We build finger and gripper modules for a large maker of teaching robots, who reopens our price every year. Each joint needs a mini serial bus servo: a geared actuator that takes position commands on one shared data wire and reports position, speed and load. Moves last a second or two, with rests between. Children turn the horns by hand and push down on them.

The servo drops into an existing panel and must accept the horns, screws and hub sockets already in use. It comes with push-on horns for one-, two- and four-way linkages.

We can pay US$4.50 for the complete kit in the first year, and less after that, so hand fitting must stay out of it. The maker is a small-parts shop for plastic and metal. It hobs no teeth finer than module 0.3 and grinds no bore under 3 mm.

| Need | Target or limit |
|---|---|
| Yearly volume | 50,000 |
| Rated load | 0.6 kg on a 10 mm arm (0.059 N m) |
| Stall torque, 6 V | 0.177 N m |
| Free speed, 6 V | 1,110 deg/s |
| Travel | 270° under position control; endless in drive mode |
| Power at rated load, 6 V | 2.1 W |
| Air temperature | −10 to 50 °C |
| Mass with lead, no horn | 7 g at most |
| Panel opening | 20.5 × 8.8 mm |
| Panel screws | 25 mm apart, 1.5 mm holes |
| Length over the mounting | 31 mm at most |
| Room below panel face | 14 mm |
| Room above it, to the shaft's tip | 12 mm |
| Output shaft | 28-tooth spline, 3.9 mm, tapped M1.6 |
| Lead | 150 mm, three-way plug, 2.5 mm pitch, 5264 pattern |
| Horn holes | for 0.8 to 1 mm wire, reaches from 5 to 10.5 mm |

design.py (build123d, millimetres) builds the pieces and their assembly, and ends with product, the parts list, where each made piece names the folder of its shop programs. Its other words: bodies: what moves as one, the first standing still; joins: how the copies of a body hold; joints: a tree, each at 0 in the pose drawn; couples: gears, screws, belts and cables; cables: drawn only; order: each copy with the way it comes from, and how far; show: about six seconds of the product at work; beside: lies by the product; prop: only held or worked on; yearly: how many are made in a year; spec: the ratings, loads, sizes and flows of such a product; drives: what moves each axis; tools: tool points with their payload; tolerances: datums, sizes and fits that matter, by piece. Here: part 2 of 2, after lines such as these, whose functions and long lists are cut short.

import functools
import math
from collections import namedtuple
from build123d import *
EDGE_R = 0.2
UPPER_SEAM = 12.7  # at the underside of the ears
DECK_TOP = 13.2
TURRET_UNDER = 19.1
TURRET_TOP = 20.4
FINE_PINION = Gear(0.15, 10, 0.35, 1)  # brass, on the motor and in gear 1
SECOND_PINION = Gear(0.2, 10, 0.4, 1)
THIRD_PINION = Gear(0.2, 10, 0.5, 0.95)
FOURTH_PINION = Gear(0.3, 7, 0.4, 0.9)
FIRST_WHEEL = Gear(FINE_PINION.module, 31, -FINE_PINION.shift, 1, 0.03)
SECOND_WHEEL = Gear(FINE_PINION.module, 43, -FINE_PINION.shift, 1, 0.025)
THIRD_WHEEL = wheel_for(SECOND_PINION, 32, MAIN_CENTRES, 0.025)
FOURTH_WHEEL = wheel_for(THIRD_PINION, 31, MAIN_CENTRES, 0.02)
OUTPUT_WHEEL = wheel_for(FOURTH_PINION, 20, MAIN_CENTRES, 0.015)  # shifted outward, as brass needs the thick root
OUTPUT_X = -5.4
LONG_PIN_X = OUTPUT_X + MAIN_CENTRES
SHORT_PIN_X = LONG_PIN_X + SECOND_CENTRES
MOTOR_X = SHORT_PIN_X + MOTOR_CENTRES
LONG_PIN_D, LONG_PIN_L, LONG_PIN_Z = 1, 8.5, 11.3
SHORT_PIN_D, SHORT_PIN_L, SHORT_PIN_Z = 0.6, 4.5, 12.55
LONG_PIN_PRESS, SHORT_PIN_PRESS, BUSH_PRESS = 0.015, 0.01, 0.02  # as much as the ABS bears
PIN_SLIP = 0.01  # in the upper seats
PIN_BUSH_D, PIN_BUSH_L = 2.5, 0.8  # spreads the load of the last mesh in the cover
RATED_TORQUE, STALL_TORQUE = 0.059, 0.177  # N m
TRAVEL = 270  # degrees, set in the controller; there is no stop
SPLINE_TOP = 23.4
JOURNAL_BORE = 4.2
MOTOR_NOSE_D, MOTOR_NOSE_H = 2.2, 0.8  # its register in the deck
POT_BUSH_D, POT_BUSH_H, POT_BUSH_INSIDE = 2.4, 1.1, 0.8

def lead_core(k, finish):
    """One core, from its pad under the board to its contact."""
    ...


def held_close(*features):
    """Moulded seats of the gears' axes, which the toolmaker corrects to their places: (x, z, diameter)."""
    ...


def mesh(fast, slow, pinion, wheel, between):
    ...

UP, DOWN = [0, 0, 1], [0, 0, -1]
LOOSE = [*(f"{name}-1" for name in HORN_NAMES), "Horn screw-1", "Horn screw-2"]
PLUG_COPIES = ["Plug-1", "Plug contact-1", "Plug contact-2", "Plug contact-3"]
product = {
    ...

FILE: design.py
    "couples": [
        mesh("gear 4", "output", FOURTH_PINION, OUTPUT_WHEEL, ["Fourth gear-1", "Output gear-1"]),
        mesh("gear 3", "gear 4", THIRD_PINION, FOURTH_WHEEL, ["Third gear-1", "Fourth gear-1"]),
        mesh("gear 2", "gear 3", SECOND_PINION, THIRD_WHEEL, ["Second gear-1", "Third gear-1"]),
        mesh("gear 1", "gear 2", FINE_PINION, SECOND_WHEEL, ["First pinion-1", "Second gear-1"]),
        mesh("motor rotor", "gear 1", FINE_PINION, FIRST_WHEEL, ["Motor pinion-1", "First wheel-1"]),
    ],
    "drives": [{"joint": "output", "by": ["Motor can-1", "Motor shaft-1"], "rated": RATED_TORQUE, "peak": STALL_TORQUE, "speed": 1110, "brake": False}],
    "tools": [{"on": "Output gear-1", "at": [OUTPUT_X, 0, SPLINE_TOP], "payload_kg": 0.6}],  # the load acts on a horn, 10 mm off the axis; none is fitted
    # Supply: 4.8 to 6 V from the host through the plug, 0.35 A rated, 1.1 A stalled; the two black cores are ground and plus, the white one is the data line.
    # 3.3 V, 10 mA, from regulator U3, for controller U1, the logic of bridge U2, the potentiometer and the thermistor.
    # Motor: bridge U2 (1.8 A), through its two pins soldered into the board. Potentiometer: three pins soldered into the board, for 3.3 V, ground and the wiper to the ADC of U1.
    # Thermistor R6, glued to the motor's can: to the ADC of U1, which switches the bridge off at 70 C, and cuts the duty to a fifth after a second of stall.
    # There is no brake, fan or stop button: the host switches the torque off or cuts the supply.
    "cables": [lead_core(k, finish) for k, finish in ((-1, "white plastic"), (0, "black plastic"), (1, "black plastic"))],
    "order": [
        {"put": ["Middle case-1"]},
        {"put": ["Potentiometer body-1", "Potentiometer bush-1", "Potentiometer shaft-1"], "from": DOWN, "travel": 20},
        {"put": ["Long gear pin-1", "Short gear pin-1"], "from": UP, "travel": 8},
        # teeth, pins and journal are greased as the gears go in
        {"put": ["Second gear-1"], "from": UP, "travel": 9},
        {"group": "gear 1", "steps": [{"put": ["First pinion-1"]}, {"put": ["First wheel-1"], "from": UP, "travel": 2}]},  # done in the mould
        {"put": ["@gear 1"], "from": UP, "travel": 9},
        {"put": ["Third gear-1"], "from": UP, "travel": 8},
        {"put": ["Fourth gear-1"], "from": UP, "travel": 7},
        {"put": ["Output gear-1"], "from": UP, "travel": 6},  # the compound is put in the socket, so the shaft drives what is over away from gear 3
        # motor and lead are soldered to the board on the bench; the potentiometer's pins then clock it, and are soldered from below
        {"group": "motor and board", "steps": [
            {"put": ["Motor can-1", "Motor shaft-1", "Motor pinion-1"]},
            {"put": ["Insulating pad-1"], "from": DOWN, "travel": 3},
            {"put": ["Control board-1"], "from": DOWN, "travel": 4}]},
        {"put": ["@motor and board"], "from": DOWN, "travel": 16},
        {"put": PLUG_COPIES, "from": UP, "travel": 12},
        {"group": "cover", "steps": [{"put": ["Gear cover-1"]}, {"put": ["Pin bush-1"], "from": DOWN, "travel": 8}]},
        {"put": ["@cover"], "from": UP, "travel": 13},
        {"put": ["Bottom cover-1"], "from": DOWN, "travel": 6},
        {"put": ["Case screw-1", "Case screw-2", "Case screw-3"], "from": DOWN, "travel": 18},
        {"put": ["Label-1"], "from": [0, -1, 0], "travel": 5},
        {"put": ["Display card-1"], "from": UP, "travel": 5},
        {"put": LOOSE, "from": UP, "travel": 8},
    ],
    "beside": ["Display card-1", *LOOSE],
    "show": [
        {"move": {"output": TRAVEL / 2}, "seconds": 1.2},
        {"move": {"output": -TRAVEL / 2}, "seconds": 2},
        {"move": {"output": 60}, "seconds": 1},
        {"move": {"output": -60}, "seconds": 0.8},
        {"move": {"output": 0}, "seconds": 1},
    ],
    "tolerances": {
        "Middle case": held_close((OUTPUT_X, UPPER_SEAM, POT_BUSH_D - BUSH_PRESS), (LONG_PIN_X, UPPER_SEAM, LONG_PIN_D - LONG_PIN_PRESS),
                                  (SHORT_PIN_X, DECK_TOP - EDGE_R, SHORT_PIN_D - SHORT_PIN_PRESS), (MOTOR_X, DECK_TOP, MOTOR_NOSE_D + PIN_SLIP)),
        "Gear cover": held_close((OUTPUT_X, TURRET_TOP - EDGE_R, JOURNAL_BORE), (LONG_PIN_X, TURRET_UNDER + PIN_BUSH_L / 2, PIN_BUSH_D - BUSH_PRESS),
                                 (SHORT_PIN_X, SHORT_PIN_Z + SHORT_PIN_L - EDGE_R, SHORT_PIN_D + PIN_SLIP)),
    },
    "spec": {
        "grams": 6.1,
        "loads": [{"joint": "output", "newton_metres": STALL_TORQUE}],
        "mates": [["Output gear-1", "M1.6"]],
        "volts": 6,
        "watts": 2.1,
        "celsius": [-10, 50],
    },
}
